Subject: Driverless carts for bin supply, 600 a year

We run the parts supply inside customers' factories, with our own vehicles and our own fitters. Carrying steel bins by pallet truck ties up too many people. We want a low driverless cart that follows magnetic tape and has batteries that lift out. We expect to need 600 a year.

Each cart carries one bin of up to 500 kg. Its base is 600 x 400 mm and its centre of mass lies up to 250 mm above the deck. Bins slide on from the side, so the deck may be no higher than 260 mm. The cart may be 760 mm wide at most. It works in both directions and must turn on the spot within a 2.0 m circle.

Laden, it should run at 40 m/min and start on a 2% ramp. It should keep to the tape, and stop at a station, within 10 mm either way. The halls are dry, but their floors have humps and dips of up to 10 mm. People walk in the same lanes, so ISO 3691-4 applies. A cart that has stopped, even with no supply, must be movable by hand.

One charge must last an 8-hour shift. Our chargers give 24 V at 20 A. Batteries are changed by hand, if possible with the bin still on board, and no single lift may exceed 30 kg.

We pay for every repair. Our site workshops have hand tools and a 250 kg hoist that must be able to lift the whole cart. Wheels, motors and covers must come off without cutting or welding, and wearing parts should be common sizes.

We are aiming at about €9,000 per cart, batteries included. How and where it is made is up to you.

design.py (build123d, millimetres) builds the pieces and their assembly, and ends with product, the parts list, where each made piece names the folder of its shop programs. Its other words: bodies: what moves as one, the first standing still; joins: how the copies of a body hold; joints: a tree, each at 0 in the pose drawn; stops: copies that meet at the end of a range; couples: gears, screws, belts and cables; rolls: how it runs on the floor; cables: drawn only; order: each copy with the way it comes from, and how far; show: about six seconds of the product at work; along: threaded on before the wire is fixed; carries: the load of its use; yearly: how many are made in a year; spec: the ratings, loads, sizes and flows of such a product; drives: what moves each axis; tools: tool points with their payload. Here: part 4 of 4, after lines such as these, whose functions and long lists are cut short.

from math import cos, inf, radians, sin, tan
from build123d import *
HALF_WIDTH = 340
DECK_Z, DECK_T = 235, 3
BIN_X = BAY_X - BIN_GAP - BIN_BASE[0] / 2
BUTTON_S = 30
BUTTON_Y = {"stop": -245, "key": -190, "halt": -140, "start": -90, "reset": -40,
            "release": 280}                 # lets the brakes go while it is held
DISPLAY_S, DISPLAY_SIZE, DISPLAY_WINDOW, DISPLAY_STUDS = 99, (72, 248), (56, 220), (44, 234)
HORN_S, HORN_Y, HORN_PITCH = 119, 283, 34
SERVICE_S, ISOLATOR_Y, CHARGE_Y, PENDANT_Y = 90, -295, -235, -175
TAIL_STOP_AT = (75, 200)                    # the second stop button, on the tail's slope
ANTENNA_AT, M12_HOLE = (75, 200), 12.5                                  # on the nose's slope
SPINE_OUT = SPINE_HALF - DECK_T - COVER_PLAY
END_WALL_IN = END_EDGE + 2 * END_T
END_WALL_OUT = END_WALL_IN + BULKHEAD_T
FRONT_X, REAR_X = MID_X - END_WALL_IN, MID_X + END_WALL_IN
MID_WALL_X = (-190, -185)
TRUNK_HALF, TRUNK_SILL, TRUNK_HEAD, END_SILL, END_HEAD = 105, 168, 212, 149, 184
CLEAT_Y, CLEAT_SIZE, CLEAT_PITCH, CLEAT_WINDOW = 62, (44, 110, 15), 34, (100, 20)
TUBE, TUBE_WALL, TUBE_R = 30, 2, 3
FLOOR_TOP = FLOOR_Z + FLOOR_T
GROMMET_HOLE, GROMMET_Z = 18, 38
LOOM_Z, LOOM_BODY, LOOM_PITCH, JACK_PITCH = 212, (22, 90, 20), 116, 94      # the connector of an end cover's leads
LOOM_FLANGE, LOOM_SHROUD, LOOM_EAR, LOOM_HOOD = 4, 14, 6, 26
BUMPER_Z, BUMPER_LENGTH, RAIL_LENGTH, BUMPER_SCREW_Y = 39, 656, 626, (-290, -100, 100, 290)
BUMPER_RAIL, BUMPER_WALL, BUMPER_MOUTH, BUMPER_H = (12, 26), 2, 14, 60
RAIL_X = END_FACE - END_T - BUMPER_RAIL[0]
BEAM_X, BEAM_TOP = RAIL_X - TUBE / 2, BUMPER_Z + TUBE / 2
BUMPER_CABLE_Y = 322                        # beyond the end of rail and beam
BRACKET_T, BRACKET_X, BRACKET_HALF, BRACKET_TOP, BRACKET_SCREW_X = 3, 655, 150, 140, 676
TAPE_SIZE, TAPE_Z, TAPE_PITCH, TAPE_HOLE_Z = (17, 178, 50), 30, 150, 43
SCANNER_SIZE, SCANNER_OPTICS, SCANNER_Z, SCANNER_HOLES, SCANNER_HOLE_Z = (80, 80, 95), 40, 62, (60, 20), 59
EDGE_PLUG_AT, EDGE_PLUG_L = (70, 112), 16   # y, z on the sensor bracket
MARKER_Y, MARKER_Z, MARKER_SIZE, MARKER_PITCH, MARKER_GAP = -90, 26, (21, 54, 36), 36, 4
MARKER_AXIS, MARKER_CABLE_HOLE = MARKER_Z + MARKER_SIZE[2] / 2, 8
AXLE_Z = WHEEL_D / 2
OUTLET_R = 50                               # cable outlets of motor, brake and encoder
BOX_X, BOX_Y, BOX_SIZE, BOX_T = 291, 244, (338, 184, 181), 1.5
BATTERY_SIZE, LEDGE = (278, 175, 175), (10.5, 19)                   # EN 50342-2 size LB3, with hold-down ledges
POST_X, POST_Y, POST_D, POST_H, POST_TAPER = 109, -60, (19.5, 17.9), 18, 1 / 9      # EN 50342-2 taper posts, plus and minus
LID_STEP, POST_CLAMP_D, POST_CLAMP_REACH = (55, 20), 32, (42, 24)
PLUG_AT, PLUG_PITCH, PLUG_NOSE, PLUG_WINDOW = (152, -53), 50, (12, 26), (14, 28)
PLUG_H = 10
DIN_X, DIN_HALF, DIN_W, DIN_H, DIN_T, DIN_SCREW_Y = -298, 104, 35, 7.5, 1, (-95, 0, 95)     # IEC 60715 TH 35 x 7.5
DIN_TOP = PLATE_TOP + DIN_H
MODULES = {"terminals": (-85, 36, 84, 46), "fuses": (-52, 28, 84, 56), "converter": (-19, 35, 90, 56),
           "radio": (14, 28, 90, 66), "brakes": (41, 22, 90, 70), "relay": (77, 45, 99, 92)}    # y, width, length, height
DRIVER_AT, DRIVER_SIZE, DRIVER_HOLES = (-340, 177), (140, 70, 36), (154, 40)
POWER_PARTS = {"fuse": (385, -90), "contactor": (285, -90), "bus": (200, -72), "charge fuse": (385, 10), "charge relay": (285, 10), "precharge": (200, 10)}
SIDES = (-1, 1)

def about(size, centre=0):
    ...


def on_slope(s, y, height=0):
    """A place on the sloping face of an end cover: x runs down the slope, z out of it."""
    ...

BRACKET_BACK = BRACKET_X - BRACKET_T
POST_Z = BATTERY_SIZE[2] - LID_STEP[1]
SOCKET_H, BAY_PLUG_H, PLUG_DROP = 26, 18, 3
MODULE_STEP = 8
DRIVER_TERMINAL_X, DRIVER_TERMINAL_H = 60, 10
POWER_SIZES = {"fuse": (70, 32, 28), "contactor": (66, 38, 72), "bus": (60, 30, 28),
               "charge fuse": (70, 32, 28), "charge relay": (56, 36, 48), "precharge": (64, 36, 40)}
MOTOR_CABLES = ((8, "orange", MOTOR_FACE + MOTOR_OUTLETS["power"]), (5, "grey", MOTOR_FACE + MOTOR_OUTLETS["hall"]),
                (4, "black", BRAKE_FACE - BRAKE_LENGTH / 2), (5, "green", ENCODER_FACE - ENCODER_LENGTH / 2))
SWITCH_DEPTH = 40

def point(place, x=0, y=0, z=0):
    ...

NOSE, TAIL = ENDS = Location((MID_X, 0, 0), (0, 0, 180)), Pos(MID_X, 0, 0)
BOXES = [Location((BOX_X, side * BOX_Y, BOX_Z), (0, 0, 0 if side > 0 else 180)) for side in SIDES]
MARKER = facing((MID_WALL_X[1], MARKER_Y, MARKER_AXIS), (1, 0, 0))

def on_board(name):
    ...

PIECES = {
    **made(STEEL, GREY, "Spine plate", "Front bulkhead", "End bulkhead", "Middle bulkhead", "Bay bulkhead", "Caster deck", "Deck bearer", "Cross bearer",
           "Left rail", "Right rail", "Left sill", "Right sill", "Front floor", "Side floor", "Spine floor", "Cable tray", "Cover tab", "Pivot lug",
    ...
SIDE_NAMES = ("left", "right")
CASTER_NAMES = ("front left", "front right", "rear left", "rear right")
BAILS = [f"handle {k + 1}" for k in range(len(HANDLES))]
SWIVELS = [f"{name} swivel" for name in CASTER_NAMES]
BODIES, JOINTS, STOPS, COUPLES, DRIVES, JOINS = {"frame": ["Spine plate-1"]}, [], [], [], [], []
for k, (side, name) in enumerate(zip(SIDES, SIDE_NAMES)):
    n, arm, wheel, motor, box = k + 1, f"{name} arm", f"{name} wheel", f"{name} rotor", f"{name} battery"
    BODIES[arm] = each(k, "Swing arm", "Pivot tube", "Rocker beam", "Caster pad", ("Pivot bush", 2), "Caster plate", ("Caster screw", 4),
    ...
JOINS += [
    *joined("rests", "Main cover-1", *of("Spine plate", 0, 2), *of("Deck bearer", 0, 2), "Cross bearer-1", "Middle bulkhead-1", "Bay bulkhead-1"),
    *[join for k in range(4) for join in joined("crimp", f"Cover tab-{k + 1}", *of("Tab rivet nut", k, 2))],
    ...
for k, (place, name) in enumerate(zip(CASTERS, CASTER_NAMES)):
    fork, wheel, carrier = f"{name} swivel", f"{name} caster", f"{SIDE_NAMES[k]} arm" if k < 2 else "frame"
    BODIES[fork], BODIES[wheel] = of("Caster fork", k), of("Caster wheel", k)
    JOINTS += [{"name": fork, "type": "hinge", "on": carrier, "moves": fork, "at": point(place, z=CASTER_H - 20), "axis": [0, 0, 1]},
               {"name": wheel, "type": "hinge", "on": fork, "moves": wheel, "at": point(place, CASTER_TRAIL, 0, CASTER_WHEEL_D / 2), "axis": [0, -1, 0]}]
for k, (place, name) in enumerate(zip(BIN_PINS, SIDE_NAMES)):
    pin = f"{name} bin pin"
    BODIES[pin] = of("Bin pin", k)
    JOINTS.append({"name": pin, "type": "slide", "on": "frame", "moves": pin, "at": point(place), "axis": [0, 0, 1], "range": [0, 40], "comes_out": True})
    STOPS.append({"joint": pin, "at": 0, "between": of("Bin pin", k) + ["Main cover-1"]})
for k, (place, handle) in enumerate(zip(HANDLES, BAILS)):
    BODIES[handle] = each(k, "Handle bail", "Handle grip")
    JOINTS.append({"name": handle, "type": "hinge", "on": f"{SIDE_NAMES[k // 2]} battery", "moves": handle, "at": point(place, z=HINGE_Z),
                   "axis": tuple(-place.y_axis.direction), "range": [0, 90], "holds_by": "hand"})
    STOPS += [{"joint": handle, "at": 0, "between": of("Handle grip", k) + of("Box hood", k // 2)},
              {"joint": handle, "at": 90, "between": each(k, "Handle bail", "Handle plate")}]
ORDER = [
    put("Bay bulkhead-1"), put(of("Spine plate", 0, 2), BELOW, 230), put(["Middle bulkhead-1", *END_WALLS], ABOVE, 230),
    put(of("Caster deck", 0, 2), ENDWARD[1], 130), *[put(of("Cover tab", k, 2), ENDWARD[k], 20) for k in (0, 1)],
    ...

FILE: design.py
# ================================================================ Harness
def lead(d, colour, *corners, body="frame", start=None):
    """A cable along straight runs, with each corner rounded to 3.5 diameters; start is the body of its first point, if that moves."""
    points = [Vector(c) for c in corners]
    ways = [(b - a).normalized() for a, b in zip(points, points[1:])]
    through = [(points[0], ways[0])]
    for corner, before, after in zip(points[1:], ways, ways[1:]):
        back = 3.5 * d * tan(radians(before.get_angle(after)) / 2)
        through += [(corner - before * back, before), (corner + after * back, after)] if back > 0.01 else [(corner, after)]
    through.append((points[-1], ways[-1]))
    return {"d": d, "finish": f"{colour} plastic",
            "through": [[start if start and k == 0 else body, [round(v, 2) for v in p], [round(v, 4) for v in w]] for k, (p, w) in enumerate(through)]}


def terminal(module, x, y=0):
    """A terminal on a rail module's shoulder, or on its raised middle."""
    centre, _, _, height = MODULES[module]
    return (DIN_X + x, centre + y, DIN_TOP + height + MODULE_STEP * (abs(x) < 18))


def socket(name):
    return point(on_board(name), z=PLUG_H)


def stud(part, x, y=0):
    return (POWER_PARTS[part][0] + x, POWER_PARTS[part][1] + y, FLOOR_TOP + POWER_SIZES[part][2])


def driver_plug(side, end, y):
    return (DRIVER_AT[0] + end * DRIVER_TERMINAL_X, side * (DRIVER_AT[1] + y), FLOOR_TOP + DRIVER_SIZE[2] + DRIVER_TERMINAL_H)


def down_to(target, z):
    """The last two corners of a cable that arrives at height z and drops on its terminal."""
    return [(*target[:2], z), target]


def arch(d, colour, source, z, target, *between):
    """Rises from one terminal to height z, runs level by way of some corners, and drops on the other."""
    return lead(d, colour, source, (*source[:2], z), *[(x, y, z) for x, y in between], *down_to(target, z))


TRUNK_Z, LOW_LANE, HIGH_LANE = TRUNK_SILL + 5, END_SILL + 9, 195
LOOP_X, LOOP_Z, LOOM_PIN_PITCH = 542, 70, 9     # an end cover's leads hang in a loop, which lets it rise 250 before it is unplugged


def from_sensor(end, kind):
    """From the units on a sensor bracket, in through the bulkhead's window."""
    scanner = lambda side: [(BRACKET_X + 15, side * y, BRACKET_TOP + 9) for y in (SCANNER_SIZE[1] / 2, 58)] + [(630, side * 58, BRACKET_TOP + 9)]
    way = {"scanner": scanner(-1), "guard": scanner(1),
           "tape": [(x, 45, TAPE_Z + 35) for x in (BRACKET_BACK - TAPE_SIZE[0] - 8, 600)],
           "bumper": [(x, *EDGE_PLUG_AT) for x in (BRACKET_X - 14, 600)]}[kind]
    return [point(end, *p) for p in way + [(x, way[-1][1], LOW_LANE) for x in (600, END_WALL_IN - 12)]]


def trunk(way, target):
    """On from the tail's bulkhead, along the cable tray to a terminal in the front bay."""
    return [*way, (REAR_X - 40, *way[-1][1:]), (REAR_X - 150, target[1], TRUNK_Z), *down_to(target, TRUNK_Z)]


def from_button(name, drop, aside=0):
    return [point(on_slope(BUTTON_S, BUTTON_Y[name] + aside, -depth)) for depth in (SWITCH_DEPTH, SWITCH_DEPTH + drop)]


def from_service(y, radius, x):
    """Out of the side of a socket in the tail, and in as far as x."""
    return [point(on_slope(s, y, -24)) for s in (SERVICE_S - radius, 56)] + [(x, y, HIGH_LANE)]


def loom(end, leads):
    """Each lead of an end cover runs from its unit across to its pole, through the loop and into the plug; a second one runs on from the socket."""
    cables = []
    for k, (d, colour, way, target) in enumerate(leads):
        (x, from_y, z), y = way[-1], (k - (len(leads) - 1) / 2) * LOOM_PIN_PITCH
        loop = [(x, y, LOOP_Z), (LOOP_X, y, LOOP_Z), (LOOP_X, y, LOOM_Z), (END_WALL_OUT + LOOM_SHROUD + LOOM_HOOD, y, LOOM_Z)]
        cables.append(lead(d, colour, *[point(end, *p) for p in way + [(x, y, z)] * (y != from_y) + loop]))
        back, clear = [point(end, END_WALL_OUT - LOOM_BODY[2] - run, y, LOOM_Z) for run in (0, 25)]
        if abs(target[0] - back[0]) > 400:
            onward = trunk([back], target)
        elif abs(target[0] - back[0]) > 60:
            onward = [back, clear, *down_to(target, LOOM_Z)]
        else:
            onward = [back, clear, (*clear[:2], 170), *down_to(target, 120)]
        cables.append(lead(d, colour, *onward))
    return cables

def bay_lead(side, hand):
    """Out of a bay plug, past its nut, and in beside its fellow as far as the grommet."""
    mouth = BOX_Y + PLUG_AT[1] - 16
    return [(BOX_X + side * PLUG_AT[0] + hand * x, side * y, GROMMET_Z) for x, y in ((7.5, mouth), (7.5, mouth - 15), (3.2, SPINE_OUT + 7))]


def harness():
    minus, link_left, link_right, plus = bay_lead(-1, 1), bay_lead(-1, -1), bay_lead(1, -1), bay_lead(1, 1)
    bus, fuse = POWER_PARTS["bus"], POWER_PARTS["fuse"]
    feed = stud("contactor", 20, 12)
    cables = [
        # Battery circuit, 6 mm2
        lead(6, "black", *link_left, (link_left[-1][0], 70, GROMMET_Z), (link_right[-1][0], 70, GROMMET_Z), *link_right[::-1]),
        lead(6, "red", *plus, (plus[-1][0], fuse[1], GROMMET_Z), (fuse[0] + POWER_SIZES["fuse"][0] / 2, fuse[1], GROMMET_Z)),
        lead(6, "black", *minus, (minus[-1][0], bus[1], GROMMET_Z), (bus[0] - POWER_SIZES["bus"][0] / 2, bus[1], GROMMET_Z)),
        arch(6, "red", stud("contactor", -20), TRUNK_Z, terminal("terminals", 30, -8)),
        arch(6, "black", stud("bus", -15), TRUNK_Z, terminal("terminals", 30, 10)),
        # Precharge, across the contactor
        arch(4, "red", stud("contactor", 12, 12), 116, stud("precharge", 20, -8)),
        arch(4, "red", stud("precharge", -20, -8), 124, stud("contactor", -20, 12)),
        # Charging, 4 mm2: from the charge relay by its own fuse to the isolator's switched side
        arch(5, "red", stud("charge relay", 18, 8), 100, stud("charge fuse", -20)),
        arch(5, "red", stud("charge fuse", 20), 124, stud("contactor", 26, -10)),
        lead(4, "grey", stud("charge relay", -18, -8), *[(x, y, TRUNK_Z) for x, y in (stud("charge relay", -18, -8)[:2], (160, socket("interlock")[1]))],
             *down_to(socket("interlock"), TRUNK_Z)),
        # Logic and brake supply, 4 mm2 as far as the fuses
        lead(5, "red", feed, (*feed[:2], 132), (240, MODULES["fuses"][0], 132), (150, MODULES["fuses"][0], TRUNK_Z), *down_to(terminal("fuses", 30), TRUNK_Z)),
        arch(4, "black", terminal("terminals", 38, 14), 122, terminal("fuses", 38, 10)),
        arch(4, "grey", terminal("fuses", -28), 122, terminal("converter", -28)),
        arch(4, "grey", terminal("fuses", 24, -8), 142, terminal("brakes", 24)),
        arch(4, "grey", terminal("converter", -40, 8), 135, socket("supply")),
        arch(4, "grey", terminal("converter", 38), 156, terminal("relay", 38, -16)),
        # Stop circuit: the brake relay's coil and feedback, the board's run permit, and the mode
        arch(4, "yellow", terminal("relay", 24, 0), 158, terminal("brakes", 0)),
        arch(4, "yellow", terminal("relay", -32, 18), 158, socket("safety")),
        arch(4, "grey", terminal("relay", -38, -18), 166, socket("key")),
        arch(3, "yellow", terminal("relay", -32, 10), 152, terminal("relay", 36, -9)),       # links the two stop buttons in series
        # Radio and marker sensor
        arch(4, "grey", terminal("radio", -38, 6), 135, socket("radio")),
        lead(4, "grey", point(MARKER, 0, -MARKER_SIZE[1] / 2, MARKER_SIZE[0]), *[(x, 0, MARKER_AXIS) for x in (MID_WALL_X[1] + MARKER_SIZE[0], -208)],
             (-208, 0, 148), (-390, 0, 148), *down_to(socket("marker"), 148))]
    # Stop circuit: the contactor's coil and its mirror contact, and the precharge relay's coil
    for source, z, y in ((stud("contactor", 0, 14), 140, -14), (stud("contactor", -8, 14), 146, -8), (stud("precharge", 0, 10), 134, 18)):
        target = terminal("relay", 44, y)
        cables.append(lead(4, "yellow", source, (*source[:2], z), (source[0], target[1], z), (140, target[1], TRUNK_Z), *down_to(target, TRUNK_Z)))
    # Scanners, tape sensors and edges; "guard" is a scanner's supply and its pair of safety outputs
    for kind, d, colour, front, rear in (("scanner", 5, "grey", socket("front scanner"), socket("rear scanner")),
                                         ("tape", 5, "grey", socket("front tape"), socket("rear tape")),
                                         ("guard", 5, "yellow", terminal("relay", -44, -6), terminal("relay", 30, 4)),
                                         ("bumper", 4, "yellow", terminal("relay", -44, 2), terminal("relay", 30, 12))):
        cables += [lead(d, colour, *from_sensor(NOSE, kind), *down_to(front, LOW_LANE)), lead(d, colour, *trunk(from_sensor(TAIL, kind), rear))]
    for end in ENDS:
        behind, (y, z) = BEAM_X - TUBE / 2 - 10, EDGE_PLUG_AT
        way = [(x, BUMPER_CABLE_Y, BUMPER_Z) for x in (RAIL_X + BUMPER_RAIL[0] - 6.5, behind)]
        way += [(behind, 190, BUMPER_Z), (behind, 190, z), (behind, y, z), (BRACKET_X + EDGE_PLUG_L, y, z)]
        cables.append(lead(4, "yellow", *[point(end, *p) for p in way]))
    antenna = [point(on_slope(*ANTENNA_AT, -depth)) for depth in (14, 30)]
    cables += loom(NOSE, [(4, "yellow", from_button("stop", 14), terminal("relay", -24, 16)), (4, "yellow", from_button("key", 19), terminal("relay", -24, 6)),
                          (4, "grey", from_button("halt", 24), socket("halt")), (4, "grey", from_button("start", 29), socket("start")),
                          (4, "yellow", from_button("reset", 34), terminal("relay", -24, -10)),
                          (3, "black", antenna + [(625, *antenna[1][1:])], terminal("radio", -26, 3)),
                          (4, "yellow", from_button("release", 19, aside=5), terminal("relay", -24, -2)),
                          (4, "blue", from_button("release", 14), terminal("brakes", -30))])
    tail_stop = [point(on_slope(*TAIL_STOP_AT, -depth)) for depth in (SWITCH_DEPTH, SWITCH_DEPTH + 14)]
    display_y = 2 * LOOM_PIN_PITCH
    display = [point(on_slope(s, display_y, -12)) for s in (DISPLAY_S - DISPLAY_WINDOW[0] / 2 + 1, 50)]
    cables += loom(TAIL, [(6, "red", from_service(ISOLATOR_Y - 8, 16, 584), stud("fuse", -20, -8)),
                          (6, "red", from_service(ISOLATOR_Y + 8, 16, 594), stud("contactor", 20)),
                          (5, "red", from_service(CHARGE_Y - 8, 16, 603), stud("charge relay", 18, -8)),
                          (5, "black", from_service(CHARGE_Y, 18, 611), stud("bus", 20)),
                          (4, "grey", from_service(CHARGE_Y + 8, 16, 619), stud("charge relay", -18, 8)),
                          (4, "grey", from_service(PENDANT_Y, 9.5, 627), socket("pendant")),
                          (5, "grey", display + [(610, *display[1][1:])], socket("display")),
                          (4, "grey", [point(on_slope(s, HORN_Y, -12)) for s in (HORN_S - 13, 75)] + [(615, HORN_Y, HIGH_LANE)], socket("horn")),
                          (4, "yellow", tail_stop + [(620, *tail_stop[1][1:])], terminal("relay", 38, -2))])
    for side, name, box, (z, plus_x, minus_x) in zip(SIDES, SIDE_NAMES, BOXES, ((125, -26, -36), (160, -4, -12))):
        # Driver: supply, 4 mm2, safe torque off, and CAN
        for d, colour, source, height, y in ((5, "red", terminal("terminals", plus_x, -10), z, 24), (5, "black", terminal("terminals", minus_x, 10), z, 8),
                                             (4, "yellow", terminal("relay", -14, side * 10), 168, -8)):
            target = driver_plug(side, -1, y)
            cables.append(arch(d, colour, source, height, target, (source[0], target[1])))
        target = driver_plug(side, -1, -24)
        cables.append(arch(4, "violet", socket(f"{name} driver"), 96, target, (target[0], side * 112)))
        # The drive's cables sag between their outlets and the cleat, which leaves them slack for the rocker's swing
        for (d, colour, station), x, y in zip(MOTOR_CABLES, (-219, -229, -215, -245), (22, 0, None, -22)):
            sag = [(along, side * station, AXLE_Z - drop) for along, drop in ((-OUTLET_R, 0), (-65, 0), (-110, 16), (-155, 0), (MID_WALL_X[1] + CLEAT_SIZE[2], 0), (x, 0))]
            target = terminal("brakes", 38, side * 5) if y is None else driver_plug(side, 1, y)
            onward = [(x, side * station, 140), *down_to(target, 140)] if y is None else [(x, target[1], AXLE_Z), *down_to(target, AXLE_Z)]
            cables.append(lead(d, colour, *sag, *onward, start=f"{name} arm"))
        # Inside the battery box; the minus lead lies in the lid's step
        level, lane, (plus_y, minus_y) = BOX_T + POST_Z + 10, LID_STEP[0] - BATTERY_SIZE[1] / 2 - 4, about(12, PLUG_AT[1])
        drop = lambda y: [(PLUG_AT[0], y, height) for height in (60, BOX_T + SOCKET_H)]
        for colour, way in (("red", [(POST_X + POST_CLAMP_REACH[0] - 8, POST_Y, level - run) for run in (9, 40)] + drop(plus_y)),
                            ("black", [(POST_CLAMP_REACH[1] - POST_X, POST_Y, level), (-60, POST_Y, level), (0, lane, level), (PLUG_AT[0], lane, level)] + drop(minus_y))):
            cables.append(lead(6, colour, *[point(box, *p) for p in way], body=f"{name} battery"))
    return cables


product = {
    "name": "Low tape-guided AGV, 500 kg, with two lift-out battery boxes",
    "yearly": 600,
    "pieces": PIECES,
    "bodies": BODIES,
    "joins": JOINS,
    "joints": JOINTS,
    "stops": STOPS,
    "couples": COUPLES,
    "drives": DRIVES,
    "tools": [{"on": "Main cover-1", "at": [BIN_X, 0, DECK_Z], "payload_kg": 500}],
    "carries": [{"on": ["Main cover-1"], "newtons": 4900}],
    "rolls": {"along": [-1, 0, 0], "wheels": [[f"{name} wheel", f"Tyre-{k + 1}"] for k, name in enumerate(SIDE_NAMES)]
              + [[f"{name} caster", f"Caster wheel-{k + 1}"] for k, name in enumerate(CASTER_NAMES)]},
    # Battery rail, 24 V: two 12 V 70 Ah blocks in series, each behind a 50 A terminal fuse; bay plugs, 40 A main fuse, isolator; 6 mm2.
    # Drive rail, 24 V, 26 A rated and 52 A for seconds: contactor, power terminals, 4 mm2 to each driver (15 A, 30 A peak).
    #   The precharge relay fills the drivers' capacitors through 10 ohm for half a second before the contactor closes.
    #   Each driver takes its motor's phases (orange, 13 A, 26 A peak), Hall sensors (grey) and encoder (green, 5 V).
    # Brake rail, 24 V 0.9 A: from ahead of the contactor by the 2 A fuse and the brake relay to both coils (black); the motors can't feed it.
    #   The blue button bridges that relay while it is held, so that a stopped vehicle can be pushed; its break contact keeps the safety relay open,
    #   so that a stuck button can't let it drive without brakes. With no supply at all, a 10 mm socket
    #   turns the nut behind each tyre and draws the brake's hand lever; the lever's switch then keeps the safety relay open.
    # Logic rail, 24 V 4 A: from ahead of the contactor by the 7.5 A fuse and the isolated converter, to safety relay, scanners and control board.
    #   The board makes 5 V and 3.3 V, and feeds its units through their plugs. Four poles, each with a TVS array: CAN to both drivers and
    #   tape sensors, RS-485 to display, radio and pendant. Five poles: inputs from the scanners' warning and status lines,
    #   marker sensor, mode, start, halt and charge relay, a switched 0 V to the horn and a switched 24 V to the safety relay's run permit.
    # Stop circuit (yellow): both stop buttons in series, both scanners' OSSD pairs, both edges, key, reset and brake release go to the safety relay. Its four outputs feed
    #   the contactor's coil (0.3 A), both drivers' safe torque off, the brake relay and the precharge relay. It resets only while the
    #   contactor's mirror contact and the brake relay's feedback contact show that both have dropped.
    #   Laden, the brakes give 2.2 m/s2. From 0.785 m/s, with 0.15 s of delay, it stops in 260 mm; the scanners' field reaches 450 beyond the bumper.
    #   The key mutes the scanners for the pendant, at 0.3 m/s; from that speed an edge, with 0.06 s of delay, stops it in 39 mm of its 53 of travel.
    # Charging, 24 V 20 A: the socket is dead until the charger's pilot contacts close the charge relay; then 25 A fuse, isolator, main fuse.
    # A cable of several cores is one line, and the ties that bundle the harness are left out
    "cables": harness(),
    "order": ORDER,
    "show": [{"move": {"roll": 900}, "seconds": 1.8},
             {"move": dict.fromkeys(SWIVELS, 180), "seconds": 0.5}, {"move": {"roll": 0}, "seconds": 1.8},
             {"move": dict.fromkeys(BAILS, 90), "seconds": 0.4}, {"move": {"left battery": 200, "right battery": 200}, "seconds": 0.8},
             {"move": {"left battery": 0, "right battery": 0}, "seconds": 0.8}, {"move": dict.fromkeys(BAILS + SWIVELS, 0), "seconds": 0.4}],
    "spec": {"grams": 190000, "size": [2 * (RAIL_X + BUMPER_RAIL[0] + BUMPER_H), 2 * HALF_WIDTH, None], "volts": 24, "ip": 20, "watts": 150, "run_hours": 8},
}
